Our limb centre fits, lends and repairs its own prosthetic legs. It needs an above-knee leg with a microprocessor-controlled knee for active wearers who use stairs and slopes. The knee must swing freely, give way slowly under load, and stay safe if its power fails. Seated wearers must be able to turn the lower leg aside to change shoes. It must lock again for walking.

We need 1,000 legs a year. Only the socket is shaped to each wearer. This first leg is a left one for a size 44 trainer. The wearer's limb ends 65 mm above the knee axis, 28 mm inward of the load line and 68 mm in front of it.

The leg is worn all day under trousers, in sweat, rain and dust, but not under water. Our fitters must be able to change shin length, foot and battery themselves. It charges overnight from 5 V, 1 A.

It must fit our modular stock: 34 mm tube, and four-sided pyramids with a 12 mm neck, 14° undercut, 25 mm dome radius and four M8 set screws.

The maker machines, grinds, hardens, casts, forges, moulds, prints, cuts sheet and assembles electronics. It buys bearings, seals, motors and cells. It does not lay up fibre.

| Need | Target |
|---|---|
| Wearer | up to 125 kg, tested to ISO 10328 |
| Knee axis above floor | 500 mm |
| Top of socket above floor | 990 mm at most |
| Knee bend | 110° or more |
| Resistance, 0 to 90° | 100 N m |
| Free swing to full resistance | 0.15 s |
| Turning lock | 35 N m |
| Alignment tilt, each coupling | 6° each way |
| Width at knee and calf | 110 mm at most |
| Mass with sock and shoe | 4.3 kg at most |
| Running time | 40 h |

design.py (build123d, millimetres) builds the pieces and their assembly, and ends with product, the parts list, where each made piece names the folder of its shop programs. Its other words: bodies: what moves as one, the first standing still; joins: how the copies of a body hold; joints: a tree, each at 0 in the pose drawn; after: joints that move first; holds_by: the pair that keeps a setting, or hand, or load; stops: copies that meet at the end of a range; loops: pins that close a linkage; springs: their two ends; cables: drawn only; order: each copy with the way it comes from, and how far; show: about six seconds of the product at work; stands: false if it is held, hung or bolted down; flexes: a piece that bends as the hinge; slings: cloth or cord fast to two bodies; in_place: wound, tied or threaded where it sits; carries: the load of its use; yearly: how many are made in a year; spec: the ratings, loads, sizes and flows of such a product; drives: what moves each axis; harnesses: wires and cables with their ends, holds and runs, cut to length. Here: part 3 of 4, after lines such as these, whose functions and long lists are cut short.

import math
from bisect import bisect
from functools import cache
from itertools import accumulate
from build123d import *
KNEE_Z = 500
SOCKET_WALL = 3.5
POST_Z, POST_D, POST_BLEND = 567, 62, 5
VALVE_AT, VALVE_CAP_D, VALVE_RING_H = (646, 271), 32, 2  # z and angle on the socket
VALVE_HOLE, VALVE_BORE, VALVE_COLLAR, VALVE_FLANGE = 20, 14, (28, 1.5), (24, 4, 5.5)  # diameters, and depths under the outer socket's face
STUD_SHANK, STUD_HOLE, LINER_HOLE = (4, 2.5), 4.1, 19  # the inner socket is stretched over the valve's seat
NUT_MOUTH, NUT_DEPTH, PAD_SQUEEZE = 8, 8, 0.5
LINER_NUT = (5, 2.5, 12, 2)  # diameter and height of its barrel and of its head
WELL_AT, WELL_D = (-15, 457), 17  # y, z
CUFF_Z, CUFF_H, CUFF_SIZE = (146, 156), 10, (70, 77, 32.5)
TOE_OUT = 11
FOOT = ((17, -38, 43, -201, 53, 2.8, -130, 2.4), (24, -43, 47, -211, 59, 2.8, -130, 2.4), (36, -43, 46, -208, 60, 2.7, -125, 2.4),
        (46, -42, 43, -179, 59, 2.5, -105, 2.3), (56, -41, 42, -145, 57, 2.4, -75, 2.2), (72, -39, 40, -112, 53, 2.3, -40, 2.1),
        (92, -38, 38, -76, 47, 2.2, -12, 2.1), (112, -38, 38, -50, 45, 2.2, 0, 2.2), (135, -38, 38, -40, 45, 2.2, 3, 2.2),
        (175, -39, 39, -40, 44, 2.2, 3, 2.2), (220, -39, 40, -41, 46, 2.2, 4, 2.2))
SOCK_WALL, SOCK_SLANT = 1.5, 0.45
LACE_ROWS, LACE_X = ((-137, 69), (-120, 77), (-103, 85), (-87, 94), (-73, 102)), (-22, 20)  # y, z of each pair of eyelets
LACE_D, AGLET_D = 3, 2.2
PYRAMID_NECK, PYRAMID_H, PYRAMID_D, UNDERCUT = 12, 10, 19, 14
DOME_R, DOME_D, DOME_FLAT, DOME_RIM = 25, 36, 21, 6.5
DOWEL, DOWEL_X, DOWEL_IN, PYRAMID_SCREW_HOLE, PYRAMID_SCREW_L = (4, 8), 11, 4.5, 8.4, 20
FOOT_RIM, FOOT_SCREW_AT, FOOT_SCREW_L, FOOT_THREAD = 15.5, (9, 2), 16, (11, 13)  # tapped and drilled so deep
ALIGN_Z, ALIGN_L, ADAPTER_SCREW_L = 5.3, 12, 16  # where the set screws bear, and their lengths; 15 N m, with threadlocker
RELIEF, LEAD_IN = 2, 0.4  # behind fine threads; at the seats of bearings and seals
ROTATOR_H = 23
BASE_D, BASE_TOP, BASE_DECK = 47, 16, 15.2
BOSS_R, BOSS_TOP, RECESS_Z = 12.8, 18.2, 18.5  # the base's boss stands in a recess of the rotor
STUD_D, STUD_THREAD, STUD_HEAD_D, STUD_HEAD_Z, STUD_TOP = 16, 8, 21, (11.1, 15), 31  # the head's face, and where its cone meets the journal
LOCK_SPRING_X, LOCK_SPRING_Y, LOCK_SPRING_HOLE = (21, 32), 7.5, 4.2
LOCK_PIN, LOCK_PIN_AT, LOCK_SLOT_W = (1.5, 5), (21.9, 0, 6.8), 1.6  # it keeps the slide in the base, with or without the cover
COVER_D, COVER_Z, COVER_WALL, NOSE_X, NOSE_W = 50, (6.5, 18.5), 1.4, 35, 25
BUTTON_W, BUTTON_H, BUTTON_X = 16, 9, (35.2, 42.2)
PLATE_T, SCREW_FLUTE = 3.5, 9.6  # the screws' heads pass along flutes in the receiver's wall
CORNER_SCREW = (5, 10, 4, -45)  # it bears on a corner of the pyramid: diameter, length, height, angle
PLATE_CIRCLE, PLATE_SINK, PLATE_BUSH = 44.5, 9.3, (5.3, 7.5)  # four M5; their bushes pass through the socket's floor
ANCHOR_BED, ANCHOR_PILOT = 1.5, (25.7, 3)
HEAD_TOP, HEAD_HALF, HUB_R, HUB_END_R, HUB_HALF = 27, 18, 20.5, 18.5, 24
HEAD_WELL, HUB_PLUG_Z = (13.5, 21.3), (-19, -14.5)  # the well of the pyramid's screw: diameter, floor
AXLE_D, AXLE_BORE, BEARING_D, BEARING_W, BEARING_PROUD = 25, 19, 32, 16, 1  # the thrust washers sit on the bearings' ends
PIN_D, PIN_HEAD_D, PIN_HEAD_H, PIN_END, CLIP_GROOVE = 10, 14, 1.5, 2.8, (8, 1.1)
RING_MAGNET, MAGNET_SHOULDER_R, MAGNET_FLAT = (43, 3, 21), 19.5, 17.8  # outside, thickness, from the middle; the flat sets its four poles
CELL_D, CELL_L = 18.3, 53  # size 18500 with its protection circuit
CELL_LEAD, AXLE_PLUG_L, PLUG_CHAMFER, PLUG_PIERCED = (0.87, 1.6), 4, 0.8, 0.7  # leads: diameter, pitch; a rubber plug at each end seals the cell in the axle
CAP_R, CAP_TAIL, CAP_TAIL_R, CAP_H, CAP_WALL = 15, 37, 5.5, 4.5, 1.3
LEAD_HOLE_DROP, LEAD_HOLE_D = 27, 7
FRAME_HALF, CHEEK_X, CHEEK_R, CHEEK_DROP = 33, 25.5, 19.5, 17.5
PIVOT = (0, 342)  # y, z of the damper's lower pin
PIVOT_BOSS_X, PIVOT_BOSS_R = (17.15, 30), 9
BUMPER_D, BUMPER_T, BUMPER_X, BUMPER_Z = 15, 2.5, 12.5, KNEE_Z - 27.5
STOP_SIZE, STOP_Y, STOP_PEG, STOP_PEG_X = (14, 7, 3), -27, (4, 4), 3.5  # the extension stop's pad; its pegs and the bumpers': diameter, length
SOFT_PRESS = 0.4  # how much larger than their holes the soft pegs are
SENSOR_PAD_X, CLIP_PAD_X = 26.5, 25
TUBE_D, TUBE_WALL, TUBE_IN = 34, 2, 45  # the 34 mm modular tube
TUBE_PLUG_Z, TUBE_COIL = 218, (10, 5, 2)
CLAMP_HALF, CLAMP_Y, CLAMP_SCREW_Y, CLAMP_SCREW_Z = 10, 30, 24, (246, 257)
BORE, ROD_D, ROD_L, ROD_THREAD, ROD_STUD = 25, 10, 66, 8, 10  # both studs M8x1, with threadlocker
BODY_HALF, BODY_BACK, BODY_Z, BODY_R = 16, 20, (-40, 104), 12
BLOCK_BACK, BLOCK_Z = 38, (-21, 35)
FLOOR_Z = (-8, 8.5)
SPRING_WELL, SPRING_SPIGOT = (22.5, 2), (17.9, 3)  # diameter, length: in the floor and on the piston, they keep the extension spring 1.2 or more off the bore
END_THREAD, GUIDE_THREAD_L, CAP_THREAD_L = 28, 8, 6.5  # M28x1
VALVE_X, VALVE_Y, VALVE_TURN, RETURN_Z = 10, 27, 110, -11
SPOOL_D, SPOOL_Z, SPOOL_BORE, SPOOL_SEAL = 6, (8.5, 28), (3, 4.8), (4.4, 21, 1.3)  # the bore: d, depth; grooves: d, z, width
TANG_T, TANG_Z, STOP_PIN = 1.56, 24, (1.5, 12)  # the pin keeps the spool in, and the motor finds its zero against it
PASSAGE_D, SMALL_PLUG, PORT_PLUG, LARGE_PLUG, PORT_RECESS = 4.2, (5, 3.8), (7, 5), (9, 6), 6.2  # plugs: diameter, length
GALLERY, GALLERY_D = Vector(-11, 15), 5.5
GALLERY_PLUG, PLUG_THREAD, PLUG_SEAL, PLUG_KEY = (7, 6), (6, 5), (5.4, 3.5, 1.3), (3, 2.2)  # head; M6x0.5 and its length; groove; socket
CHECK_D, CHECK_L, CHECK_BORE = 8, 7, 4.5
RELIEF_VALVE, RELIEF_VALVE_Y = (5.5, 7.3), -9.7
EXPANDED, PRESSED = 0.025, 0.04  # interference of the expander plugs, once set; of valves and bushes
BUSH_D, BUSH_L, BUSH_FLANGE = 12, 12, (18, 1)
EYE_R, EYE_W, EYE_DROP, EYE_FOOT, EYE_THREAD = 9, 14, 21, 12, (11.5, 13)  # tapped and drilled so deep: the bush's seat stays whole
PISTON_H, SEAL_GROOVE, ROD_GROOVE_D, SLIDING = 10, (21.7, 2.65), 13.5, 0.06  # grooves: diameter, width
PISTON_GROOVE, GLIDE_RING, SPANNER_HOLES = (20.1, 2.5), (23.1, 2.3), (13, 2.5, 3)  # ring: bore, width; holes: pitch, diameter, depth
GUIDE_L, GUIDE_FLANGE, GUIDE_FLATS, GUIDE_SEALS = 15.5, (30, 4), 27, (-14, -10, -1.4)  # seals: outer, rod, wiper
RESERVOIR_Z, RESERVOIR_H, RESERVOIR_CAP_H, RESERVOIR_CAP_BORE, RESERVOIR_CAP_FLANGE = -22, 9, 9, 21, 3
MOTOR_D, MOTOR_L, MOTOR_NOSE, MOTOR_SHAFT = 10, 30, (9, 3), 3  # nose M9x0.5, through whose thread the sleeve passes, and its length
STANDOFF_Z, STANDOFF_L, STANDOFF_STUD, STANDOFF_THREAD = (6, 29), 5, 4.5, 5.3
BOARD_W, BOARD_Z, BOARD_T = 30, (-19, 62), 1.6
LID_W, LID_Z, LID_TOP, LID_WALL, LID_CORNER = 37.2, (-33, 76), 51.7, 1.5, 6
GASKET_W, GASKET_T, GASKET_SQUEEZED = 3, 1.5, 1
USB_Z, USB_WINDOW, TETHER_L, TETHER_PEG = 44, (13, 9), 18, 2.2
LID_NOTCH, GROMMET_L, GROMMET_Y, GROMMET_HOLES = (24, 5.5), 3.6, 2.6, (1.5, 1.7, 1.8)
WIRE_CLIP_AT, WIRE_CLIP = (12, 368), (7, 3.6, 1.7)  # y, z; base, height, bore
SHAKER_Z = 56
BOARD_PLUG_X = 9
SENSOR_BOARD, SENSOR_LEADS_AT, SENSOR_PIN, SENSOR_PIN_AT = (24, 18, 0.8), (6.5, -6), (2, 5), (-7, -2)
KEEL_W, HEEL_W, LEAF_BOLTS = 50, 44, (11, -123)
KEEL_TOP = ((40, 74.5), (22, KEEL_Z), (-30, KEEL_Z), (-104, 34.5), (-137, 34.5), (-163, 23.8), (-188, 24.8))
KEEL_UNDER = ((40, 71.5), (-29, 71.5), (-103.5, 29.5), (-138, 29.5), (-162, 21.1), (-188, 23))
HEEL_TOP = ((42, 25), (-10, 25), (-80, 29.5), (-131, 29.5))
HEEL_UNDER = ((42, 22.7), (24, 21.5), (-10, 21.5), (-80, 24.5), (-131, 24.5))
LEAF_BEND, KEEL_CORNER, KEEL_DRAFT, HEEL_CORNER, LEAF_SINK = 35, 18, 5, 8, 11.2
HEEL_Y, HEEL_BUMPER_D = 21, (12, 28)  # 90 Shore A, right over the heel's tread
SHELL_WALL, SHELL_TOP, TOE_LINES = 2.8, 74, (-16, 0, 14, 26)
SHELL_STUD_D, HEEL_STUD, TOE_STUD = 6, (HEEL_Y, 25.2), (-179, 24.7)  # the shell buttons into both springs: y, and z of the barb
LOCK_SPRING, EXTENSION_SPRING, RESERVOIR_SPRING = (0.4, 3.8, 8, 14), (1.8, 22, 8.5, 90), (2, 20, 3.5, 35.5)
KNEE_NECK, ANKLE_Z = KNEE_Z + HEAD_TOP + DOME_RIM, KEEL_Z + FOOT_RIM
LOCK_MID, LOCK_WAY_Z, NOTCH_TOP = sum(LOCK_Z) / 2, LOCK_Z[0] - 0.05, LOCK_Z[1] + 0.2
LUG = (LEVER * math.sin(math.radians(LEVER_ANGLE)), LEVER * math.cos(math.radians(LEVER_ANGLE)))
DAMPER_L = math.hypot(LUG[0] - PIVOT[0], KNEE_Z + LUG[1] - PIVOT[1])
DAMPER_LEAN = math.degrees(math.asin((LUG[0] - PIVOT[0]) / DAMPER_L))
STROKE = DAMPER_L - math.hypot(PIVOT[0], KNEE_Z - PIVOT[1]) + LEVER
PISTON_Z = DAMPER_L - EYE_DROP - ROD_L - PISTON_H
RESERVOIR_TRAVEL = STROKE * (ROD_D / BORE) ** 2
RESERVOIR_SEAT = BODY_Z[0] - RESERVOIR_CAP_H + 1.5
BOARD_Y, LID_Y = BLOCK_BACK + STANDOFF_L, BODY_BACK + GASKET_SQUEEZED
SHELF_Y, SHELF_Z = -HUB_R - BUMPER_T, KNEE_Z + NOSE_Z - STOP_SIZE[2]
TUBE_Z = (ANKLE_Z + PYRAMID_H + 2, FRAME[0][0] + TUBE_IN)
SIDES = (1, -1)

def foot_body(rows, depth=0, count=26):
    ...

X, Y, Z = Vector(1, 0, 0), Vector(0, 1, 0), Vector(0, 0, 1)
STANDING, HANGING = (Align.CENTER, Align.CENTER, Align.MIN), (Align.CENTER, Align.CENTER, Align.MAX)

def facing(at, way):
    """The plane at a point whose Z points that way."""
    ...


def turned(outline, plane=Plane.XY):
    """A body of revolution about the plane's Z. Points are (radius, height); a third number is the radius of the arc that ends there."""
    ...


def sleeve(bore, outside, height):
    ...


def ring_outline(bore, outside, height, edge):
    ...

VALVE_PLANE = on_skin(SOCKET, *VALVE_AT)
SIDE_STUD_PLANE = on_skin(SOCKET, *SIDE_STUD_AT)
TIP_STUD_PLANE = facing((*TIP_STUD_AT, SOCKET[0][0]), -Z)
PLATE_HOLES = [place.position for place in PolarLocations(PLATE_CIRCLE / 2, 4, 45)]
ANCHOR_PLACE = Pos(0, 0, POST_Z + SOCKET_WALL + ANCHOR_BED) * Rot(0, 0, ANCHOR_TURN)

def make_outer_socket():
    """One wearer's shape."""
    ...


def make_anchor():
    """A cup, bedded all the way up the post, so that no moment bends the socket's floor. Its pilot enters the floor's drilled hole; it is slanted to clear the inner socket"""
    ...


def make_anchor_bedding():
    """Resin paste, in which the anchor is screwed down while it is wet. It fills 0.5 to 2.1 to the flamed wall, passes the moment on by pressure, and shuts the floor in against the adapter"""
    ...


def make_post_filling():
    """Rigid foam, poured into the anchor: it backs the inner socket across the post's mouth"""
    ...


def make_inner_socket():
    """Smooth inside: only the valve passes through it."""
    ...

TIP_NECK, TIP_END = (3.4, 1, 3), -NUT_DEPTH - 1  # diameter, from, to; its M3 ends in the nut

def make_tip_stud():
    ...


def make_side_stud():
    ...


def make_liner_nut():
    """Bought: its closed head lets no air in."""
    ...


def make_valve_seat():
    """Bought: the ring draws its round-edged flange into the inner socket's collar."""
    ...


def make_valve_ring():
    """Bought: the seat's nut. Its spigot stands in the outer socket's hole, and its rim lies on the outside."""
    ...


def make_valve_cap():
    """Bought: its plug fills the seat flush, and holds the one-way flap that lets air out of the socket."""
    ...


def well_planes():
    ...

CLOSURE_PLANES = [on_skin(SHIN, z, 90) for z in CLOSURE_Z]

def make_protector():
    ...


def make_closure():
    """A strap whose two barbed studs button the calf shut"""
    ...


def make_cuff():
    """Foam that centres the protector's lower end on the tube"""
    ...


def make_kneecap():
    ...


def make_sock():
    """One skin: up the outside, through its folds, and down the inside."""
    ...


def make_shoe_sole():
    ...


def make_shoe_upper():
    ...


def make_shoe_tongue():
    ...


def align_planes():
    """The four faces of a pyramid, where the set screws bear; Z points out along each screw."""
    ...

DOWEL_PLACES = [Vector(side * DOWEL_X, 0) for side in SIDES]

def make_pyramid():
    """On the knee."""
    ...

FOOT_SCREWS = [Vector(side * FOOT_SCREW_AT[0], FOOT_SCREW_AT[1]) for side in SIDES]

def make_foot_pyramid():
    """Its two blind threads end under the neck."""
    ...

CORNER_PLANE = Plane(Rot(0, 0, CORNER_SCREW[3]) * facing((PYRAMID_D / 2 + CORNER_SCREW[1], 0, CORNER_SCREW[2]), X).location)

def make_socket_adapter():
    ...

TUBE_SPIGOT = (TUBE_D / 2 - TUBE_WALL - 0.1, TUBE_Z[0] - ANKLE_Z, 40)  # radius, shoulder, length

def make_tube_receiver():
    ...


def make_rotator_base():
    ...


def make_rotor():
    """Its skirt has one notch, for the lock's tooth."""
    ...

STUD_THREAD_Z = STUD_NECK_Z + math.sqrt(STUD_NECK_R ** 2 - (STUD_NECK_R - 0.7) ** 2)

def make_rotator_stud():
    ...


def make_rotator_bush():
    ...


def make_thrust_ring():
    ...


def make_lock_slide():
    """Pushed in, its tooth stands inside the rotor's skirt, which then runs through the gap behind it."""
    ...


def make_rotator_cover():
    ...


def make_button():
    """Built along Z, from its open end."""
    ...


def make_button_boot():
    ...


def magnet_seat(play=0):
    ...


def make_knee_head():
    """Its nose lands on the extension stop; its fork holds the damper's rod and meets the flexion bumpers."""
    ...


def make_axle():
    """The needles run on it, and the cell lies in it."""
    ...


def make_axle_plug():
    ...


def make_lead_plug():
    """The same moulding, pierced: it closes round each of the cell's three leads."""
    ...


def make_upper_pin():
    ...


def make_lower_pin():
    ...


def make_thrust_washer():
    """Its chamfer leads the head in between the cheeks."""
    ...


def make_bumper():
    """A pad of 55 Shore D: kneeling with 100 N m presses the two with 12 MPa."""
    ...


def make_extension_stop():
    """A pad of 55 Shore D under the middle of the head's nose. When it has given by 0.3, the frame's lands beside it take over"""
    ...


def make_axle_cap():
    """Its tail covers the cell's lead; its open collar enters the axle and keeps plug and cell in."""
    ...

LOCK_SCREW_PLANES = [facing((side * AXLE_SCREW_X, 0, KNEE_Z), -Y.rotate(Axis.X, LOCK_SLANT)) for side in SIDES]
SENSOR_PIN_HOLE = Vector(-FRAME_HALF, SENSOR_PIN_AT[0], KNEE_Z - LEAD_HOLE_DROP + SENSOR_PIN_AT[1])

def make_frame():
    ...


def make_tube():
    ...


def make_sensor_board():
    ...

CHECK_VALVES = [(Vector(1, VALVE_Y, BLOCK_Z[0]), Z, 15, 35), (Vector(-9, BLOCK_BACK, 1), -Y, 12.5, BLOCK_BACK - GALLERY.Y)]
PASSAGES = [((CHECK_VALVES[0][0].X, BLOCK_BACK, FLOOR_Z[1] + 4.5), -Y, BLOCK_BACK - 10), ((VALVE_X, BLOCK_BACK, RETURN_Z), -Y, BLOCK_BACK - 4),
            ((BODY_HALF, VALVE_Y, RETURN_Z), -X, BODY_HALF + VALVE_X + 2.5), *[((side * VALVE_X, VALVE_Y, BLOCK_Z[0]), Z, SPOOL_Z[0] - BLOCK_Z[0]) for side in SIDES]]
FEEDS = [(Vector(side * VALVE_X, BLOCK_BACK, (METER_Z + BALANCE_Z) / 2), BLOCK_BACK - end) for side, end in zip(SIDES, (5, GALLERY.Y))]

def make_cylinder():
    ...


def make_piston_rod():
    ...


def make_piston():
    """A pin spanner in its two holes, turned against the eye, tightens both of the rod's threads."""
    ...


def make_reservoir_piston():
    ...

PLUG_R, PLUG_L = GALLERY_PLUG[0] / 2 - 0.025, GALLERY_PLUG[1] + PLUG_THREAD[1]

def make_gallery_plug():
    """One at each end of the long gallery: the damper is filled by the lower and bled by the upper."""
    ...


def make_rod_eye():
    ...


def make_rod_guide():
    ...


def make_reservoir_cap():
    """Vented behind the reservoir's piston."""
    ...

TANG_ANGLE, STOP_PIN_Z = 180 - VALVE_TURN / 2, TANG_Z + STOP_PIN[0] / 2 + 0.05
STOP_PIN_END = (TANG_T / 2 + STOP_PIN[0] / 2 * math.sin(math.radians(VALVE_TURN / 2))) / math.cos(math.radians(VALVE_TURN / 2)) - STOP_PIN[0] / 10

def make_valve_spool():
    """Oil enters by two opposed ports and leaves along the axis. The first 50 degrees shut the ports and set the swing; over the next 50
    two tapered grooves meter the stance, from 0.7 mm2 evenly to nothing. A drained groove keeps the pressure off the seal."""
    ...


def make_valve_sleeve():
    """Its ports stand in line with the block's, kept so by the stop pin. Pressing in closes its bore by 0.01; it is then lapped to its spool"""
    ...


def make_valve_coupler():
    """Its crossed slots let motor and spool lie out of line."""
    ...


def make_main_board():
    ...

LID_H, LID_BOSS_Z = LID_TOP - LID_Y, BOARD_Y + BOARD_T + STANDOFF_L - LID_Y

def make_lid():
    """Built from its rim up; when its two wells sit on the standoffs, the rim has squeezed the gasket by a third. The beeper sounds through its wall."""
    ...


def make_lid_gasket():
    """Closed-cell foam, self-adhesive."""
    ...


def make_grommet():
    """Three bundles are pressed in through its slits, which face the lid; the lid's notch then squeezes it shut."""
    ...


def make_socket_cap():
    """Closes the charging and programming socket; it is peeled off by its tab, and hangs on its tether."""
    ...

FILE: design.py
# ======== Foot ========
def leaf_profile(top, under):
    with BuildSketch() as side:
        with BuildLine():
            FilletPolyline(*top, radius=LEAF_BEND)
            FilletPolyline(*under, radius=LEAF_BEND)
            Line(top[0], under[0])
            Line(top[-1], under[-1])
        make_face()
    return side.sketch


def leaf(top, under, width, corner, draft=0):
    """Its side view, cut to its plan."""
    with BuildPart() as blank:
        extrude(Plane.YZ * leaf_profile(top, under), width, both=True)
        with BuildSketch(Plane.XY.offset(FOOT[0][0])):
            with Locations((0, (top[0][0] + top[-1][0]) / 2)):
                RectangleRounded(width, top[0][0] - top[-1][0], corner)
        extrude(amount=ANKLE_Z, taper=draft, mode=Mode.INTERSECT)
    return blank.part


KEEL, HEEL = (KEEL_TOP, KEEL_UNDER, KEEL_W, KEEL_CORNER, KEEL_DRAFT), (HEEL_TOP, HEEL_UNDER, HEEL_W, HEEL_CORNER)
LEAF_HOLES = [(side * LEAF_BOLTS[0], LEAF_BOLTS[1]) for side in SIDES]


def make_keel_spring():
    with BuildPart() as keel:
        add(leaf(*KEEL))
        with Locations(LEAF_HOLES):
            Hole(2.75)
        with Locations(FOOT_SCREWS):
            Hole(PYRAMID_SCREW_HOLE / 2)
        with Locations((0, *TOE_STUD)):
            Hole(SHELL_STUD_D / 2)
    return keel.part


def make_heel_spring():
    with BuildPart() as heel:
        add(leaf(*HEEL))
        with Locations([facing((*at, HEEL_UNDER[-1][1]), -Z) for at in LEAF_HOLES]):
            CounterSinkHole(2.75, LEAF_SINK / 2, counter_sink_angle=90)
        with Locations((0, *HEEL_STUD)):
            Hole(SHELL_STUD_D / 2)
    return heel.part


def make_heel_bumper():
    height = KEEL_UNDER[0][1] - HEEL_TOP[0][1]
    bore, outside = (d / 2 for d in HEEL_BUMPER_D)
    return turned([(bore + 1, 0), (outside + 1, 0), (outside, height), (bore, height)])


def make_foot_shell():
    with BuildPart() as toes:
        with Locations([(x, -182 + abs(x + 10) / 3, 24) for x in TOE_LINES]):
            Box(2, 50, 40, align=(Align.CENTER, Align.MAX, Align.MIN))
        add(foot_body(FOOT, SOCK_WALL + 1.2), mode=Mode.SUBTRACT)
    with BuildPart() as shell:
        add(foot_body(FOOT, SOCK_WALL + 0.1))
        split(bisect_by=Plane.XY.offset(SHELL_TOP), keep=Keep.BOTTOM)
        add(foot_body(FOOT, SOCK_WALL + 0.1 + SHELL_WALL), mode=Mode.SUBTRACT)
        add(toes.part, mode=Mode.SUBTRACT)
        r, root = SHELL_STUD_D / 2, FOOT[0][0] + SOCK_WALL + SHELL_WALL / 2
        for y, barb in (HEEL_STUD, TOE_STUD):
            with Locations((0, y)):
                add(turned([(0, root), (r, root), (r, barb), (r + 0.7, barb), (r + 0.7, barb + 0.6), (r - 0.8, barb + 3), (1.2, barb + 3), (1.2, barb - 4), (0, barb - 4)]))
    return shell.part


def coil(spring, fitted):
    return sleeve(spring[1] - 2 * spring[0], spring[1], fitted)


def make_lock_spring():
    return coil(LOCK_SPRING, LOCK_SPRING_X[1] - LOCK_SPRING_X[0])


def make_extension_spring():
    return coil(EXTENSION_SPRING, PISTON_Z - FLOOR_Z[1])


def make_reservoir_spring():
    return coil(RESERVOIR_SPRING, RESERVOIR_Z - RESERVOIR_SEAT)


# ======== Bought parts ========
def socket_screw(head, d, length, key):
    """head: its outline from the shank up to the top face."""
    with BuildPart() as screw:
        add(turned([(0, -length), (d * 0.42, -length), (d / 2, d * 0.08 - length), *head, (0, head[-1][1])]))
        with BuildSketch(Plane.XY.offset(head[-1][1])):
            RegularPolygon(key / 2, 6, major_radius=False)
        extrude(amount=-0.6 * key, mode=Mode.SUBTRACT)
    return screw.part


def set_screw(d, length):
    return socket_screw([(d / 2, 0)], d, length, d / 2)


def cap_screw(d, length, head, key):
    return socket_screw([(d / 2, 0), (head / 2, 0), (head / 2, d)], d, length, key)


def button_screw(d, length, key):
    return socket_screw([(d / 2, 0), (0.95 * d, 0), (0.95 * d, 0.08 * d), (0.45 * d, 0.55 * d, -d)], d, length, key)


def countersunk_screw(d, length, head, key):
    return socket_screw([(d / 2, (d - head) / 2), (head / 2, 0)], d, length, key)


def dowel(d, length):
    return turned(ring_outline(0, d, length, d / 10))


def hexagon(flats, height, bore):
    with BuildPart() as nut:
        with BuildSketch():
            RegularPolygon(flats / 2, 6, major_radius=False)
            Circle(bore / 2, mode=Mode.SUBTRACT)
        extrude(amount=height)
    return nut.part


def make_leaf_nut():
    with BuildPart() as nut:
        add(hexagon(8, 4.7, 5))
        add(turned([(2.5, 4.7), (3.75, 4.7), (3.2, 6.2), (2.5, 6.2)]))
    return nut.part

def make_cell():
    """With its leads, as far as they lie in the plug."""
    with BuildPart() as cell:
        Cylinder(CELL_D / 2, CELL_L, align=STANDING)
        with Locations(Z * CELL_L), GridLocations(CELL_LEAD[1], 0, 3, 1):
            Cylinder(CELL_LEAD[0] / 2, AXLE_PLUG_L, align=STANDING)
    return cell.part


def make_lead_bush():
    """Slit, to go round the cell's lead behind its plug. It only guards the lead against the hole's edge."""
    with BuildPart() as bush:
        add(sleeve(LEAD_HOLE_D - 2, LEAD_HOLE_D + SOFT_PRESS, FRAME_HALF - SENSOR_PAD_X))
        Box(LEAD_HOLE_D, 0.3, FRAME_HALF, align=(Align.MIN, Align.CENTER, Align.CENTER), mode=Mode.SUBTRACT)
    return bush.part


def o_ring(bore, cord):
    with BuildPart() as ring:
        Torus((bore + cord) / 2, cord / 2)
    return ring.part


def insert_valve(bore, d, length):
    """A press-in check or relief valve, its poppet shut; it opens toward +Z."""
    r, outside = bore / 2, (d + PRESSED) / 2
    return turned([(0, 1), (r, 2), (r, 0), (outside, 0), (outside, length), (r, length), (r, 3), (0, 3)])


def make_glide_ring():
    """Cut on the slant, so that it opens to go into the piston's groove and the pressure shuts the cut."""
    with BuildPart() as ring:
        add(sleeve(GLIDE_RING[0], BORE, GLIDE_RING[1]))
        with Locations((BORE / 2, 0, GLIDE_RING[1] / 2)):
            Box(5, 10, 0.05, rotation=(30, 0, 0), mode=Mode.SUBTRACT)
    return ring.part


def make_standoff():
    with BuildPart() as standoff:
        add(hexagon(5, STANDOFF_L, 3))
        with Locations((0, 0, 0.8)):
            Cylinder(1.5, STANDOFF_STUD + 0.8, align=HANGING)
    return standoff.part


def make_e_clip():
    with BuildPart() as clip:
        add(sleeve(CLIP_GROOVE[0], 16, 1))
        Box(10, 6.6, 4, align=(Align.MIN, Align.CENTER, Align.CENTER), mode=Mode.SUBTRACT)
    return clip.part


def make_wire_clip():
    base, height, bore = WIRE_CLIP
    with BuildPart() as clip:
        with BuildSketch(Plane.XZ):
            Rectangle(base, 0.8, align=(Align.CENTER, Align.MIN))
            with Locations((0, height / 2)):
                RectangleRounded(height, height, 1.4)
                Circle(bore / 2, mode=Mode.SUBTRACT)
                Rectangle(0.5, height, align=(Align.CENTER, Align.MIN), mode=Mode.SUBTRACT)
        extrude(amount=base / 2, both=True)
    return clip.part


def make_pivot_bush():
    bore, outside, (flange, thick) = PIN_D / 2 + 0.01, (BUSH_D + PRESSED) / 2, BUSH_FLANGE
    return turned([(bore, -thick), (flange / 2, -thick), (flange / 2, 0), (outside, 0), (outside, BUSH_L - thick), (bore, BUSH_L - thick)])


def make_ring_magnet():
    with BuildPart() as magnet:
        with BuildSketch():
            Circle(RING_MAGNET[0] / 2)
            add(magnet_seat(0.05), mode=Mode.SUBTRACT)
        extrude(amount=RING_MAGNET[1])
    return magnet.part


def make_valve_motor():
    bore, (nose, length) = MOTOR_SHAFT / 2 + 0.05, MOTOR_NOSE
    return turned([(bore, -length), (nose / 2, -length), (nose / 2, 0), (MOTOR_D / 2, 0), (MOTOR_D / 2, MOTOR_L), (0, MOTOR_L), (0, 3), (bore, 3)])


def make_motor_shaft():
    """Its two flats enter the coupler's slot."""
    with BuildPart() as shaft:
        with Locations((0, 0, 2.9)):
            Cylinder(MOTOR_SHAFT / 2, 8.9, align=HANGING)
        with Locations((0, 0, -MOTOR_NOSE[1])), GridLocations(TANG_T + 2, 0, 2, 1):
            Box(2, 4, 4, align=HANGING, mode=Mode.SUBTRACT)
    return shaft.part


def make_strain_gauges():
    """A full bridge on one foil that reaches from the tube's front wall to its rear wall."""
    with BuildPart() as foil:
        with BuildSketch(Plane.XZ.rotated((0, 0, 75))):
            with Locations((TUBE_D / 2 - TUBE_WALL - 0.02, 0)):
                Rectangle(1, 14, align=(Align.MAX, Align.MAX))
        revolve(axis=Axis.Z, revolution_arc=210)
        with Locations((2.4 + TUBE_WALL - TUBE_D / 2, 0, 0)):
            Box(3.6, 6, 8, align=HANGING)
    return foil.part


# ======== Places ========
KNEE = Pos(0, 0, KNEE_Z)
ROTATOR = Pos(0, 0, KNEE_NECK)
ADAPTER = Pos(0, 0, KNEE_NECK + ROTATOR_H)
SHOE = Rot(0, 0, TOE_OUT)
ANKLE = SHOE * Pos(0, 0, ANKLE_Z)
DAMPER = Pos(0, *PIVOT) * Rot(-DAMPER_LEAN, 0, 0)
LID = DAMPER * Plane((0, LID_Y, 0), x_dir=-X, z_dir=Y).location
VALVES = [DAMPER * Pos(side * VALVE_X, VALVE_Y) for side in SIDES]
GAUGE_Z = TUBE_Z[0] + TUBE_SPIGOT[2] + 22
PLUGS = [DAMPER * facing(GALLERY + Z * end, way).location for end, way in zip(BODY_Z, (Z, -Z))]


def toward(at, way):
    return facing(at, way).location


def spot(place, *at):
    return list((place * Pos(*at)).position)


def damper_way(way):
    return spot(Rot(-DAMPER_LEAN, 0, 0), *way)


if __name__ == "__main__":
    bumper, axle_cap, closure, cuff = make_bumper(), make_axle_cap(), make_closure(), make_cuff()
    washer, clip, spool, coupler, lock_spring = make_thrust_washer(), make_e_clip(), make_valve_spool(), make_valve_coupler(), make_lock_spring()
    motor, motor_shaft, standoff, gallery_plug = make_valve_motor(), make_motor_shaft(), make_standoff(), make_gallery_plug()
    align_screw, adapter_screw, plate_screw = set_screw(8, ALIGN_L), set_screw(8, ADAPTER_SCREW_L), countersunk_screw(5, 16, PLATE_SINK, 3)
    small_plug, port_plug, large_plug = (sleeve(0, d + EXPANDED, length) for d, length in (SMALL_PLUG, PORT_PLUG, LARGE_PLUG))
    assembly = Compound(children=[
        make_outer_socket(),  # Outer socket-1
        make_inner_socket(),  # Inner socket-1
        VALVE_PLANE.location * make_valve_seat(),  # Valve seat-1
        VALVE_PLANE.location * make_valve_ring(),  # Valve ring-1
        VALVE_PLANE.location * make_valve_cap(),  # Valve cap-1
        TIP_STUD_PLANE.location * make_tip_stud(),  # Tip stud-1
        SIDE_STUD_PLANE.location * make_side_stud(),  # Side stud-1
        TIP_STUD_PLANE.offset(-NUT_DEPTH).location * Rot(180, 0, 0) * make_liner_nut(),  # Liner nut-1
        ANCHOR_PLACE * make_anchor(),  # Anchor-1
        make_anchor_bedding(),  # Anchor bedding-1
        make_post_filling(),  # Post filling-1
        ADAPTER * make_socket_adapter(),  # Socket adapter-1
        *[Pos(at + Z * POST_Z) * sleeve(*PLATE_BUSH, SOCKET_WALL + ANCHOR_BED) for at in PLATE_HOLES],  # Plate bush
        *[toward(at + Z * (POST_Z - PLATE_T), -Z) * plate_screw for at in PLATE_HOLES],  # Plate screw
        *[ADAPTER * face.offset(ADAPTER_SCREW_L).location * adapter_screw for face in align_planes()],  # Adapter screw
        ADAPTER * CORNER_PLANE.location * set_screw(*CORNER_SCREW[:2]),  # Corner screw-1
        *[place * face.offset(ALIGN_L).location * align_screw for place in (ROTATOR, ANKLE) for face in align_planes()],  # Alignment screw
        ROTATOR * make_rotor(),  # Rotor-1
        ROTATOR * make_rotator_stud(),  # Rotator stud-1
        ROTATOR * make_rotator_base(),  # Rotator base-1
        ROTATOR * make_rotator_bush(),  # Rotator bush-1
        ROTATOR * Pos(0, 0, BASE_DECK) * make_thrust_ring(),  # Thrust ring-1
        ROTATOR * Pos(0, 0, BASE_TOP + 0.6) * o_ring(41, 1.5),  # Rotator seal-1
        ROTATOR * make_lock_slide(),  # Lock slide-1
        ROTATOR * Pos(LOCK_PIN_AT) * dowel(*LOCK_PIN),  # Lock pin-1
        *[ROTATOR * toward((LOCK_SPRING_X[0], side * LOCK_SPRING_Y, LOCK_MID), X) * lock_spring for side in SIDES],  # Lock spring
        ROTATOR * make_rotator_cover(),  # Rotator cover-1
        ROTATOR * toward((BUTTON_X[0], 0, LOCK_MID), X) * make_button(),  # Button-1
        ROTATOR * toward((NOSE_X, 0, LOCK_MID), X) * make_button_boot(),  # Button boot-1
        ROTATOR * make_pyramid(),  # Pyramid-1
        *[ROTATOR * Pos(at - Z * (DOME_RIM + DOWEL_IN)) * dowel(*DOWEL) for at in DOWEL_PLACES],  # Pyramid dowel
        KNEE * make_knee_head(),  # Knee head-1
        KNEE * toward(Z * HEAD_WELL[1], -Z) * cap_screw(8, PYRAMID_SCREW_L, 13, 6),  # Pyramid screw-1
        KNEE * Pos(0, 0, HUB_PLUG_Z[0]) * sleeve(0, HEAD_WELL[0] + SOFT_PRESS, HUB_PLUG_Z[1] - HUB_PLUG_Z[0]),  # Hub plug-1
        *[KNEE * toward((side * (HUB_HALF + BEARING_PROUD - BEARING_W), 0, 0), X * side) * sleeve(AXLE_D + 0.02, BEARING_D, BEARING_W) for side in SIDES],  # Needle bearing
        KNEE * toward((-RING_MAGNET[2], 0, 0), -X) * make_ring_magnet(),  # Ring magnet-1
        make_frame(),  # Frame-1
        KNEE * toward((-FRAME_HALF, 0, 0), X) * make_axle(),  # Axle-1
        *[plane.offset(AXLE_D / 2 + 5.99).location * set_screw(4, 6) for plane in LOCK_SCREW_PLANES],  # Lock screw
        *[KNEE * toward((side * HUB_HALF, 0, 0), X * side) * washer for side in SIDES],  # Thrust washer
        KNEE * toward((-CELL_L / 2, 0, 0), X) * make_cell(),  # Cell-1
        KNEE * toward((-CELL_L / 2, 0, 0), -X) * make_axle_plug(),  # Axle plug-1
        KNEE * toward((CELL_L / 2, 0, 0), X) * make_lead_plug(),  # Lead plug-1
        KNEE * toward((-CELL_L / 2, 0, 0), X) * sleeve(CELL_D, CELL_D + 0.3, CELL_L),  # Cell sleeve-1
        KNEE * toward((SENSOR_PAD_X, 0, -LEAD_HOLE_DROP), X) * make_lead_bush(),  # Lead bush-1
        *[KNEE * toward((side * FRAME_HALF, 0, 0), X * side) * axle_cap for side in SIDES],  # Axle cap
        *[KNEE * toward((side * (FRAME_HALF + 2), 0, -CAP_TAIL), X * side) * button_screw(3, 8, 2) for side in SIDES],  # Cap screw
        Pos(0, STOP_Y, SHELF_Z) * make_extension_stop(),  # Extension stop-1
        *[toward((side * BUMPER_X, SHELF_Y, BUMPER_Z), Y) * bumper for side in SIDES],  # Bumper
        KNEE * toward((-SENSOR_PAD_X, 0, -LEAD_HOLE_DROP), X) * make_sensor_board(),  # Sensor board-1
        KNEE * toward((SENSOR_BOARD[2] - SENSOR_PAD_X, 0, -LEAD_HOLE_DROP), X) * cap_screw(2.5, 6, 4.5, 2),  # Sensor screw-1
        toward(SENSOR_PIN_HOLE + X * 3, X) * dowel(*SENSOR_PIN),  # Sensor pin-1
        KNEE * toward((HEAD_HALF, *LUG), -X) * make_upper_pin(),  # Upper pin-1
        toward((PIVOT_BOSS_X[1], *PIVOT), -X) * make_lower_pin(),  # Lower pin-1
        KNEE * toward((-HEAD_HALF - 0.15, *LUG), -X) * clip,  # E-clip-1
        toward((-PIVOT_BOSS_X[1] - 0.15, *PIVOT), -X) * clip,  # E-clip-2
        *[toward((side * CLIP_PAD_X, *WIRE_CLIP_AT), X * -side) * make_wire_clip() for side in SIDES],  # Wire clip
        DAMPER * make_cylinder(),  # Cylinder-1
        *[DAMPER * toward((side * BODY_HALF, 0, 0), X * -side) * make_pivot_bush() for side in SIDES],  # Pivot bush
        DAMPER * toward((-BUSH_L / 2, 0, DAMPER_L), X) * sleeve(PIN_D + 0.02, BUSH_D + PRESSED, BUSH_L),  # Pin bush-1
        DAMPER * toward((0, RELIEF_VALVE_Y, FLOOR_Z[0] + RELIEF_VALVE[1]), -Z) * insert_valve(2.5, *RELIEF_VALVE),  # Relief valve-1
        *[DAMPER * toward(mouth + way * inlet, way) * insert_valve(CHECK_BORE, CHECK_D, CHECK_L) for mouth, way, inlet, _ in CHECK_VALVES],  # Check valve
        *[DAMPER * toward(mouth, way) * large_plug for mouth, way, *_ in CHECK_VALVES],  # Large plug
        *[DAMPER * toward(mouth, -Y) * port_plug for mouth, _ in FEEDS],  # Port plug
        *[DAMPER * toward(mouth, way) * small_plug for mouth, way, _ in PASSAGES],  # Small plug
        *[place * gallery_plug for place in PLUGS],  # Gallery plug
        *[place * Pos(0, 0, PLUG_SEAL[1] + PLUG_SEAL[2] / 2) * o_ring(5.2, 1) for place in PLUGS],  # Plug seal
        DAMPER * Pos(0, 0, RESERVOIR_Z) * make_reservoir_piston(),  # Reservoir piston-1
        DAMPER * Pos(0, 0, RESERVOIR_SEAT) * make_reservoir_spring(),  # Reservoir spring-1
        DAMPER * Pos(0, 0, BODY_Z[0]) * make_reservoir_cap(),  # Reservoir cap-1
        DAMPER * Pos(0, 0, FLOOR_Z[1]) * make_extension_spring(),  # Extension spring-1
        DAMPER * Pos(0, 0, PISTON_Z) * make_piston(),  # Piston-1
        DAMPER * Pos(0, 0, PISTON_Z + PISTON_H) * make_piston_rod(),  # Piston rod-1
        DAMPER * Pos(0, 0, DAMPER_L) * make_rod_eye(),  # Rod eye-1
        DAMPER * Pos(0, 0, BODY_Z[1]) * make_rod_guide(),  # Rod guide-1
        DAMPER * Pos(0, 0, RESERVOIR_Z + RESERVOIR_H / 2) * o_ring(21.5, 2),  # Bore seal-1
        DAMPER * Pos(0, 0, PISTON_Z + PISTON_H / 2) * o_ring(20, 1.8),  # Piston seal-1
        DAMPER * Pos(0, 0, PISTON_Z + (PISTON_H - GLIDE_RING[1]) / 2) * make_glide_ring(),  # Glide ring-1
        DAMPER * Pos(0, 0, BODY_Z[1] + GUIDE_SEALS[0] + SEAL_GROOVE[1] / 2) * o_ring(22.5, 2),  # Guide seal-1
        *[DAMPER * Pos(0, 0, BODY_Z[1] + z + SEAL_GROOVE[1] / 2) * o_ring(ROD_D - 0.5, 2) for z in GUIDE_SEALS[1:]],  # Rod seal
        *[place * make_valve_sleeve() for place in VALVES],  # Valve sleeve
        *[place * spool for place in VALVES],  # Valve spool
        *[place * Pos(0, 0, SPOOL_SEAL[1] + SPOOL_SEAL[2] / 2) * o_ring(4.2, 1) for place in VALVES],  # Spool seal
        *[place * toward((0, STOP_PIN_END, STOP_PIN_Z), Y) * dowel(*STOP_PIN) for place in VALVES],  # Stop pin
        *[place * Rot(0, 0, TANG_ANGLE) * coupler for place in VALVES],  # Valve coupler
        *[place * Pos(0, 0, BLOCK_Z[1]) * motor for place in VALVES],  # Valve motor
        *[place * Pos(0, 0, BLOCK_Z[1]) * Rot(0, 0, TANG_ANGLE) * motor_shaft for place in VALVES],  # Motor shaft
        DAMPER * toward((0, BODY_BACK, SHAKER_Z), Y) * sleeve(0, 8, 2.7),  # Vibration motor-1
        *[DAMPER * toward((0, y, z), Y) * standoff for y in (BLOCK_BACK, BOARD_Y + BOARD_T) for z in STANDOFF_Z],  # Standoff
        LID * Pos(0, 0, BOARD_Y - LID_Y) * make_main_board(),  # Main board-1
        LID * Pos(0, 0, -GASKET_SQUEEZED) * make_lid_gasket(),  # Lid gasket-1
        DAMPER * toward((0, LID_Y, LID_Z[0] + (LID_WALL + GROMMET_L) / 2), -Z) * Rot(0, 0, 180) * make_grommet(),  # Grommet-1
        LID * make_lid(),  # Lid-1
        *[LID * Pos(0, z, LID_BOSS_Z + LID_WALL) * button_screw(3, 5, 2) for z in STANDOFF_Z],  # Lid screw
        LID * Pos(0, USB_Z, LID_H) * make_socket_cap(),  # Socket cap-1
        Pos(0, 0, TUBE_Z[0]) * make_tube(),  # Tube-1
        Pos(0, 0, GAUGE_Z) * make_strain_gauges(),  # Strain gauges-1
        *[toward((CLAMP_HALF, CLAMP_SCREW_Y, z), X) * cap_screw(5, 20, 8.5, 4) for z in CLAMP_SCREW_Z],  # Clamp screw
        ANKLE * make_tube_receiver(),  # Tube receiver-1
        make_protector(),  # Protector-1
        make_kneecap(),  # Kneecap-1
        *[plane.offset(2).location * button_screw(4, 8, 2.5) for plane in well_planes()],  # Protector screw
        *[plane.location * closure for plane in CLOSURE_PLANES],  # Closure
        *[Pos(0, 0, z) * cuff for z in CUFF_Z],  # Cuff
        ANKLE * make_foot_pyramid(),  # Foot pyramid-1
        *[SHOE * toward(at + Z * KEEL_UNDER[0][1], -Z) * cap_screw(8, FOOT_SCREW_L, 13, 6) for at in FOOT_SCREWS],  # Foot screw
        SHOE * make_keel_spring(),  # Keel spring-1
        SHOE * make_heel_spring(),  # Heel spring-1
        SHOE * Pos(0, HEEL_Y, HEEL_TOP[0][1]) * make_heel_bumper(),  # Heel bumper-1
        *[SHOE * toward((*at, HEEL_UNDER[-1][1]), -Z) * countersunk_screw(5, 20, LEAF_SINK, 3) for at in LEAF_HOLES],  # Leaf screw
        *[SHOE * Pos(*at, KEEL_TOP[3][1]) * make_leaf_nut() for at in LEAF_HOLES],  # Leaf nut
        SHOE * make_foot_shell(),  # Foot shell-1
        SHOE * make_sock(),  # Sock-1
        SHOE * make_shoe_sole(),  # Shoe sole-1
        SHOE * make_shoe_upper(),  # Shoe upper-1
        SHOE * make_shoe_tongue(),  # Shoe tongue-1
    ])


# ======== Product ========
def copies(name, *numbers):
    return [f"{name}-{n}" for n in numbers]


def pairs(*names):
    return [copy for name in names for copy in copies(name, 1, 2)]


def put(names, way=None, travel=0):
    step = {"put": [names] if isinstance(names, str) else names}
    return step if way is None else {**step, "from": list(way), "travel": travel}


def each_side(name, travel, first=1):
    return [put(f"{name}-{first + k}", X * side, travel) for k, side in enumerate(SIDES)]


def aligned(place, first, travel=12, name="Alignment screw"):
    return [put(f"{name}-{first + k}", Plane(place * face.location).z_dir, travel) for k, face in enumerate(align_planes())]


def bent(angle):
    """The knee at that angle, and the reservoir's piston where the rod's oil then puts it."""
    lug = Vector(LUG).rotate(Axis.Z, -angle)
    stroke = DAMPER_L - math.hypot(lug.X - PIVOT[0], KNEE_Z + lug.Y - PIVOT[1])
    return {"knee": angle, "reservoir": round(RESERVOIR_TRAVEL * stroke / STROKE, 1)}


def thread(male, d, pitch, start, end):
    """start and end: points, or heights on the piece's Z axis."""
    start, end = ([0, 0, p] if isinstance(p, (int, float)) else list(p) for p in (start, end))
    return {"male": male, "d": d, "pitch": pitch, "from": start, "to": end}


def lace(*points, d=LACE_D, finish="#23402f fabric"):
    """A length of shoelace through points of the foot's frame."""
    line = [Vector(spot(SHOE, *p)) for p in points]
    ways = [(line[min(k + 1, len(line) - 1)] - line[max(k - 1, 0)]).normalized() for k in range(len(line))]
    return {"d": d, "finish": finish, "through": [["foot", list(p), list(way)] for p, way in zip(line, ways)]}


def crossing(a, b, side):
    """The lace from one row of eyelets over the tongue to another."""
    (ya, za), (yb, zb), (xa, xb) = LACE_ROWS[a], LACE_ROWS[b], LACE_X[::side]
    return lace((xa, ya, za), ((xa + xb) / 2, (ya + yb) / 2, (za + zb) / 2 + 5.5 - 1.5 * side), (xb, yb, zb))


def leads(copy, at, out, row, pitch=1):
    return {"on": copy, "by": "lead", "at": list(at), "out": list(out), "row": list(row), "pitch": pitch}


def harness(name, after, source, socket, via, nets, colours, size, amps, holds=None, cover=None):
    """Wires from a unit toward the main board, pin to pin: to the socket with that reference, or to a plug on the way."""
    far = {"board": "Main board-1", "ref": socket, "keyed": "by the length of its lead"} if isinstance(socket, str) else socket
    return {"name": name, "after": after, "ends": {"unit": source, "board": far}, "holds": holds or {},
            "runs": [{"via": run, "dressed": dressed, **({"cover": cover} if cover else {})} for dressed, *run in via],
            "wires": [[net, f"unit.{k}", f"board.{k}", f"{size} PTFE {colour}", amps] for k, (net, colour) in enumerate(zip(nets.split(), colours.split()), 1)]}


def in_grommet(x):
    return {"by": "Grommet-1", "at": spot(DAMPER, x, LID_Y + GROMMET_Y, LID_Z[0] + 1.5), "along": UP}


def tube_plug(out, mate):
    """One half of the sealed pair that is stowed in the tube."""
    return {"on": "Tube-1", "by": "M5 4", "at": [-TUBE_COIL[0], 0, TUBE_PLUG_Z], "out": list(out), "mates": mate}


def down_the_wall(side):
    """Holds and runs from a cheek down the frame, and in a loop under the swinging damper into the lid."""
    holds = {"cheek": {"by": "tape", "on": "Frame-1", "at": [side * (SENSOR_PAD_X - 1.2), 3 - 3 * side, WELL_AT[1] - 3], "along": [0, 0, -1]},
             "clip": {"by": f"Wire clip-{1 + SIDES.index(side)}", "at": [side * (CLIP_PAD_X - WIRE_CLIP[1] / 2), *WIRE_CLIP_AT], "along": [0, 0, -1]},
             "grommet": in_grommet(side * BOARD_PLUG_X)}
    return holds, [(False, "cheek", 90, "clip", 100, [side * 21.5, 12, 340], [side * 19.5, 3, 312], [side * 16, 10, 296], "grommet"), (True, "grommet", 0, "board")]


TEMPERED, STAINLESS, AL7075, AL6061, BRONZE, ACETAL = "stainless steel 420", "stainless steel 303", "aluminium 7075-T6", "aluminium 6061-T6", "phosphor bronze", "acetal (POM)"
SHIN_GREY, PALE = "#5d6273 plastic", "#b3b09c plastic"
MADE = {  # material, finish, threads that join two made pieces
    "Outer socket": ("PA6", "#35404f plastic"),
    "Inner socket": ("silicone", "black rubber"),
    "Tip stud": (STAINLESS, "stainless steel", thread(True, 3, 0.5, -STUD_SHANK[1] - 1, TIP_END)),
    "Side stud": (STAINLESS, "stainless steel"),
    "Anchor": (AL7075, "aluminium"),
    "Socket adapter": (TEMPERED, "stainless steel"),
    "Rotor": (TEMPERED, "stainless steel", thread(False, STUD_THREAD, 1, RECESS_Z, ROTATOR_H + PYRAMID_H)),
    "Rotator stud": ("alloy steel 42CrMo4", "blackened steel", thread(True, STUD_THREAD, 1, STUD_THREAD_Z, STUD_TOP)),  # bar that comes quenched and tempered, 30 HRC
    "Rotator base": (TEMPERED, "stainless steel"),
    "Rotator bush": (BRONZE, "bronze"),
    "Thrust ring": (BRONZE, "bronze"),
    "Lock slide": (TEMPERED, "stainless steel"),
    "Lock spring": ("stainless steel 304", "stainless steel"),
    "Rotator cover": ("PBT-GF30", PALE),
    "Button": ("ABS", PALE),
    "Button boot": ("rubber EPDM", "black rubber"),
    "Pyramid": (TEMPERED, "stainless steel"),
    "Foot pyramid": (TEMPERED, "stainless steel"),
    "Knee head": (AL7075, "aluminium"),
    "Frame": ("aluminium A356", "#3a3d44 paint"),
    "Axle": ("bearing steel 100Cr6", "chrome"),
    "Axle plug": ("rubber NBR", "black rubber"),
    "Lead plug": ("rubber NBR", "black rubber"),
    "Thrust washer": (ACETAL, "white plastic"),
    "Axle cap": ("ABS", "dark grey plastic"),
    "Extension stop": ("TPU", "#d8a020 plastic"),
    "Bumper": ("TPU", "#d8a020 plastic"),
    "Sensor board": ("FR4", "green plastic"),
    "Upper pin": ("stainless steel 420", "stainless steel"),
    "Lower pin": ("stainless steel 420", "stainless steel"),
    "Cylinder": (AL7075, "aluminium", thread(False, END_THREAD, 1, BODY_Z[1], BODY_Z[1] - GUIDE_THREAD_L), thread(False, END_THREAD, 1, BODY_Z[0], BODY_Z[0] + CAP_THREAD_L),
                 *[thread(False, PLUG_THREAD[0], 0.5, *(GALLERY + Z * (end + side * depth) for depth in (GALLERY_PLUG[1], PLUG_L + 1))) for end, side in zip(BODY_Z, SIDES)]),
    "Gallery plug": (STAINLESS, "stainless steel", thread(True, PLUG_THREAD[0], 0.5, GALLERY_PLUG[1] + 1, PLUG_L)),
    "Reservoir piston": (ACETAL, "white plastic"),
    "Reservoir spring": ("spring steel", "steel"),
    "Reservoir cap": (AL6061, "aluminium", thread(True, END_THREAD, 1, RELIEF, CAP_THREAD_L - 0.3)),
    "Extension spring": ("spring steel", "steel"),
    "Piston": (BRONZE, "bronze", thread(False, ROD_THREAD, 1, -SPRING_SPIGOT[1], PISTON_H)),
    "Piston rod": ("alloy steel 42CrMo4", "chrome", thread(True, ROD_THREAD, 1, -RELIEF, -ROD_STUD), thread(True, ROD_THREAD, 1, ROD_L + RELIEF, ROD_L + ROD_STUD)),
    "Rod eye": (AL7075, "aluminium", thread(False, ROD_THREAD, 1, -EYE_DROP, EYE_THREAD[0] - EYE_DROP)),
    "Rod guide": (BRONZE, "bronze", thread(True, END_THREAD, 1, -RELIEF, 0.5 - GUIDE_THREAD_L)),
    "Valve spool": ("stainless steel 420", "stainless steel"),
    "Valve sleeve": ("bearing steel 100Cr6", "steel"),

    "Valve coupler": (BRONZE, "bronze"),
    "Main board": ("FR4", "green plastic"),
    "Lid": ("PC-ABS", "dark grey plastic"),
    "Lid gasket": ("foam", "dark grey foam"),
    "Grommet": ("TPU", "black rubber"),
    "Socket cap": ("TPU", "black rubber"),
    "Tube": (AL7075, "aluminium"),
    "Tube receiver": (TEMPERED, "stainless steel"),
    "Protector": ("TPU", SHIN_GREY),
    "Kneecap": ("TPU", SHIN_GREY),
    "Closure": ("TPU", "dark grey plastic"),
    "Cuff": ("foam", "dark grey foam"),
    "Keel spring": ("spring steel", "black paint"),
    "Heel spring": (AL7075, "black anodised aluminium"),
    "Heel bumper": ("rubber NR", "black rubber"),
    "Foot shell": ("TPU", "#d9a878 plastic"),
}
# The rod's arm is 23.6 when straight, 28 at 35 degrees, 24.9 at 60, 18 at 80 and 13.5 at 90, where 100 N m make 150 bar.
# It passes dead centre at 114 degrees, in kneeling, when the leg bears no weight through the damper.
STANCE_BAR, RELIEF_BAR = 150, 220
GEARMOTOR = "coreless DC servo motor 10 mm, 3 V 1 W, with 64:1 gearhead, two-channel encoder and leads"
TRAINER = "trainer, left, size 44"
BOUGHT = {  # screws in tapped metal get threadlocker
    "Alignment screw": {"bought": "ISO4026 M8x12"}, "Lock screw": {"bought": "ISO4026 M4x6"}, "Cap screw": {"bought": "ISO7380 M3x8"},
    "Sensor screw": {"bought": "ISO4762 M2.5x6"}, "Lid screw": {"bought": "ISO7380 M3x5"}, "Clamp screw": {"bought": "ISO4762 M5x20"},
    "Protector screw": {"bought": "ISO7380 M4x8"}, "Pyramid screw": {"bought": "ISO4762 M8x20"}, "Foot screw": {"bought": "ISO4762 M8x16"},
    "Leaf screw": {"bought": "ISO10642 M5x20"}, "Leaf nut": {"bought": "ISO7040 M5"}, "E-clip": {"bought": "DIN6799 8"},
    "Adapter screw": {"bought": "ISO4026 M8x16", "finish": "zinc steel"}, "Corner screw": {"bought": "ISO4026 M5x10", "finish": "zinc steel"},
    **{name: {"bought": "ISO2338 {:g}x{:g}".format(*size)} for name, size in (("Lock pin", LOCK_PIN), ("Sensor pin", SENSOR_PIN), ("Pyramid dowel", DOWEL))},
    "Stop pin": {"bought": "hardened dowel pin ISO 8734 {:g} m6 x {:g}, 58 HRC".format(*STOP_PIN), "material": "bearing steel 100Cr6", "finish": "steel", "grams": 0.17},
    **{name: {"bought": f"ORING {size}", "material": "rubber NBR"} for name, size in
       (("Rotator seal", "41x1.5"), ("Bore seal", "21.5x2"), ("Piston seal", "20x1.8"), ("Rod seal", "9.5x2"), ("Spool seal", "4.2x1"), ("Plug seal", "5.2x1"))},
    "Guide seal": {"bought": "ORING 22.5x2", "material": "rubber NBR 90 Shore"},
    "Glide ring": {"bought": "scarf-cut PTFE glide ring for a 25 mm piston, 250 bar", "material": "PTFE", "finish": "#6b5a48 plastic", "grams": 0.4, "flexible": True},
    "Plate screw": {"bought": "countersunk screw ISO 14581 M5 x 16, class 10.9", "material": "steel", "finish": "zinc steel", "grams": 2.6, "threads": [thread(True, 5, 0.8, -2.7, -16)]},
    "Plate bush": {"bought": "spacer bush 5.3 x 7.5 x 5", "material": "stainless steel", "finish": "stainless steel", "grams": 0.9},
    "Liner nut": {"bought": "sleeve nut M3 with a closed flat head of 12 mm", "material": "stainless steel", "finish": "stainless steel", "grams": 1.4,
                  "threads": [thread(False, 3, 0.5, -LINER_NUT[1], 1.6)]},
    "Hub plug": {"bought": "rubber blanking plug for a 13.5 mm hole", "material": "rubber NBR", "finish": "black rubber", "grams": 0.7},
    "Needle bearing": {"bought": "sealed needle roller bearing HK2516-2RS, 25 x 32 x 16", "material": "steel", "finish": "steel", "grams": 27},
    "Pin bush": {"bought": "PTFE-lined plain bush 10 x 12 x 12", "material": "bronze", "finish": "bronze", "grams": 3},
    "Pivot bush": {"bought": "PTFE-lined flanged bush 10 x 12 x 12, flange 18", "material": "bronze", "finish": "bronze", "grams": 4},
    "Check valve": {"bought": "press-in check valve 8 mm, 4.5 mm seat, opens at 0.1 bar, holds 280 bar", "material": "stainless steel", "finish": "stainless steel", "grams": 2},
    "Relief valve": {"bought": f"press-in relief valve 5.5 mm, inlet at its leading end, opens at {RELIEF_BAR} bar", "material": "stainless steel", "finish": "stainless steel", "grams": 1},
    **{name: {"bought": f"expander sealing plug {d} mm, 350 bar", "material": "stainless steel", "finish": "stainless steel", "grams": grams} for name, (d, _), grams in
       (("Small plug", SMALL_PLUG, 0.5), ("Port plug", PORT_PLUG, 1.2), ("Large plug", LARGE_PLUG, 2.4))},
    "Ring magnet": {"bought": "ring magnet 43 x 37 x 3, bonded NdFeB, epoxy coated, magnetised sinusoidally with four poles on its rim, with a flat in its bore", "material": "steel", "finish": "blackened steel", "grams": 7},
    "Cell": {"bought": "lithium-ion cell 18500, 3.7 V 1900 mAh, with protection circuit, thermistor and leads", "material": "steel", "finish": "blue plastic", "grams": 36},
    "Valve motor": {"bought": GEARMOTOR, "material": "steel", "finish": "stainless steel", "grams": 13, "threads": [thread(True, MOTOR_NOSE[0], 0.5, 0, -MOTOR_NOSE[1])]},
    "Motor shaft": {"bought": GEARMOTOR, "material": "steel", "finish": "steel", "grams": 0.2},
    "Vibration motor": {"bought": "coin vibration motor 8 x 2.7, 3 V 0.2 W, self-adhesive, with leads", "material": "steel", "finish": "steel", "grams": 1},
    "Standoff": {"bought": "hexagon spacer M3 x 5, male and female", "material": "brass", "finish": "brass", "grams": 1,
                 "threads": [thread(True, 3, 0.5, 0, -STANDOFF_STUD), thread(False, 3, 0.5, STANDOFF_L, 0.8)]},
    "Cell sleeve": {"bought": "polyester shrink sleeve for an 18 mm cell", "material": "PET", "finish": "white plastic", "grams": 0.6},
    "Lead bush": {"bought": "slit rubber cable bush for a 7 mm hole", "material": "rubber CR", "finish": "black rubber", "grams": 0.2},
    "Wire clip": {"bought": "self-adhesive cable clip for 1.5 to 2 mm", "material": "PA6", "finish": "white plastic", "grams": 0.1},
    "Strain gauges": {"bought": "foil strain gauges, full bridge 1000 ohm, sealed, with a cable in a potted strain relief", "material": "polyimide", "finish": "#c07820 plastic", "grams": 1},
    "Post filling": {"bought": "two-part polyurethane resin that foams rigid, 200 kg/m3", "material": "resin", "finish": "#d9c9a0 plastic", "grams": 24},
    "Anchor bedding": {"bought": "gap-filling two-part polyurethane bonding resin with microballoons, 750 kg/m3", "material": "resin", "finish": "#8a8478 plastic", "grams": 9},
    "Valve seat": {"bought": "suction socket valve seat, 20 mm", "material": ACETAL, "finish": "black plastic", "grams": 2,
                   "threads": [thread(True, VALVE_HOLE, 1, -2.5, VALVE_RING_H), thread(False, VALVE_BORE, 1, -VALVE_FLANGE[2], VALVE_RING_H)]},
    "Valve ring": {"bought": "ring nut for a suction socket's seat, 33 mm", "material": ACETAL, "finish": "black plastic", "grams": 2,
                   "threads": [thread(False, VALVE_HOLE, 1, -VALVE_COLLAR[1], VALVE_RING_H)]},
    "Valve cap": {"bought": "suction socket one-way valve cap, 32 mm", "material": ACETAL, "finish": "#ffb583 plastic", "grams": 5,
                  "threads": [thread(True, VALVE_BORE, 1, VALVE_RING_H, -VALVE_FLANGE[2])]},
    "Sock": {"bought": "knitted sock", "material": "fabric", "finish": "#17191b fabric", "grams": 30},
    "Shoe sole": {"bought": TRAINER, "material": "rubber", "finish": "#2b2a2b rubber", "grams": 250},
    "Shoe upper": {"bought": TRAINER, "material": "fabric", "finish": "#1f2529 fabric", "grams": 150},
    "Shoe tongue": {"bought": TRAINER, "material": "fabric", "finish": "#2a2c2e fabric", "grams": 10},
}
UP, DOWN, REAR = (damper_way(way) for way in (Z, -Z, Y))
SMALL_PLUGS = copies("Small plug", *range(1, len(PASSAGES) + 1))
ADAPTER_STEPS = aligned(ADAPTER, 1, 14, "Adapter screw")
TRAINER_PARTS = ["Shoe sole-1", "Shoe upper-1", "Shoe tongue-1"]
(CELL_HOLDS, CELL_RUNS), (ANGLE_HOLDS, ANGLE_RUNS) = (down_the_wall(side) for side in SIDES)
UNDER_CAP = [spot(KNEE, x, 0, z) for x, z in ((34.6, -6), (34.6, -11), (34.6, -22), (33, -26), (27, -27.5), (24.8, -32))]
GAUGE_LEAD = Vector(2.4 + TUBE_WALL - TUBE_D / 2, 0, GAUGE_Z)
GAUGE_WIRES = ("+3V3 GAUGE_P GAUGE_N GND", "red green white black", "AWG30", 0.01)
COILED = [list(Vector(-TUBE_COIL[0], 0, GAUGE_Z + 9 + TUBE_COIL[1] * k / 8).rotate(Axis.Z, 45 * k)) for k in range(1, 8 * TUBE_COIL[2] + 1)]
WEARER = 1226  # newtons: 125 kg

product = {
    "name": "Above-knee prosthetic leg with a microprocessor-controlled hydraulic knee",
    "yearly": 1000,
    "pieces": {**{name: {"folder": name.lower().replace(" ", "_"), "material": material, "finish": finish, **({"threads": threads} if threads else {})}
                  for name, (material, finish, *threads) in MADE.items()}, **BOUGHT},
    "bodies": {
        "foot": [*TRAINER_PARTS, "Sock-1", "Foot shell-1", "Heel spring-1", "Heel bumper-1", "Keel spring-1", *copies("Leaf screw", 1, 2), *copies("Leaf nut", 1, 2)],
        "shin": ["Frame-1", "Axle-1", "Cell-1", "Cell sleeve-1", "Lead bush-1", "Sensor board-1", "Sensor screw-1", "Sensor pin-1", "Lower pin-1", "E-clip-2", "Tube-1", "Strain gauges-1",
                 "Tube receiver-1", "Protector-1", "Kneecap-1", "Foot pyramid-1", "Axle plug-1", "Lead plug-1", "Extension stop-1", *copies("Alignment screw", 5, 6, 7, 8),
                 *pairs("Foot screw", "Lock screw", "Bumper", "Axle cap", "Cap screw", "Wire clip", "Clamp screw", "Protector screw", "Closure", "Cuff")],
        "head": ["Knee head-1", "Pyramid-1", "Pyramid screw-1", "Hub plug-1", "Ring magnet-1", "Upper pin-1", "E-clip-1", "Rotator base-1", "Rotator bush-1", "Lock pin-1", "Thrust ring-1",
                 "Rotator seal-1", "Rotator cover-1", "Button boot-1", *copies("Alignment screw", 1, 2, 3, 4), *pairs("Pyramid dowel", "Needle bearing", "Thrust washer", "Lock spring")],
        "lock": ["Lock slide-1", "Button-1"],
        "thigh": ["Rotor-1", "Rotator stud-1", "Socket adapter-1", "Corner screw-1", "Anchor-1", "Outer socket-1", "Inner socket-1", "Post filling-1", "Valve seat-1", "Valve cap-1",
                  "Tip stud-1", "Side stud-1", "Liner nut-1", "Valve ring-1", "Anchor bedding-1", *[copy for name in ("Adapter screw", "Plate screw", "Plate bush") for copy in copies(name, 1, 2, 3, 4)]],
        "damper": ["Cylinder-1", "Reservoir spring-1", "Reservoir cap-1", "Extension spring-1", "Rod guide-1", "Guide seal-1", "Relief valve-1", "Vibration motor-1",
                   "Main board-1", "Lid-1", "Lid gasket-1", "Grommet-1", "Socket cap-1", *SMALL_PLUGS, *copies("Standoff", 1, 2, 3, 4),
                   *pairs("Pivot bush", "Check valve", "Large plug", "Port plug", "Gallery plug", "Plug seal", "Valve sleeve", "Stop pin", "Rod seal", "Valve motor", "Lid screw")],
        "rod": ["Piston rod-1", "Piston-1", "Piston seal-1", "Glide ring-1", "Rod eye-1", "Pin bush-1"],
        "reservoir": ["Reservoir piston-1", "Bore seal-1"],
        "flexion spool": ["Valve spool-1", "Spool seal-1", "Valve coupler-1", "Motor shaft-1"],
        "extension spool": ["Valve spool-2", "Spool seal-2", "Valve coupler-2", "Motor shaft-2"],
    },
    "joins": [
        *[[f"{name}-1", "Outer socket-1", "glue"] for name in ("Anchor bedding", "Post filling", "Tip stud", "Side stud")], ["Anchor-1", "Anchor bedding-1", "glue"],
        ["Rotator cover-1", "Rotator base-1", "glue"], ["Button boot-1", "Rotator cover-1", "glue"], ["Lock pin-1", "Rotator base-1", "press"],
        ["Button-1", "Lock slide-1", "glue"], ["Ring magnet-1", "Knee head-1", "glue"], ["Tube receiver-1", "Tube-1", "glue"], ["Strain gauges-1", "Tube-1", "glue"],
        ["Heel bumper-1", "Heel spring-1", "glue"], ["Tube-1", "Frame-1", "clamp"], ["Kneecap-1", "Protector-1", "glue"], ["Socket cap-1", "Lid-1", "press"],
        ["Pin bush-1", "Rod eye-1", "press"], ["Foot shell-1", "Heel spring-1", "snap"], ["Foot shell-1", "Keel spring-1", "snap"],
        *[[f"{name}-1", "Cylinder-1", "glue"] for name in ("Vibration motor", "Lid gasket", "Grommet")],
        *[[copy, "Knee head-1", "press"] for copy in ("Hub plug-1", *pairs("Needle bearing", "Pyramid dowel"))],
        *[[f"Thrust washer-{k}", f"Needle bearing-{k}", "press"] for k in (1, 2)],
        *[[f"{name}-1", "Axle-1", "press"] for name in ("Axle plug", "Lead plug")],
        *[[copy, "Frame-1", "press"] for copy in ("Extension stop-1", "Lead bush-1", "Sensor pin-1", *pairs("Bumper"))],
        *[[copy, "Frame-1", "glue"] for copy in pairs("Wire clip")],
        *[[copy, "Tube-1", "press"] for copy in pairs("Cuff")],
        *[[copy, "Protector-1", "snap"] for copy in pairs("Closure")],
        *[[copy, "Cylinder-1", "press"] for copy in ("Relief valve-1", *SMALL_PLUGS, *pairs("Pivot bush", "Check valve", "Large plug", "Port plug", "Valve sleeve", "Stop pin"))],
    ],
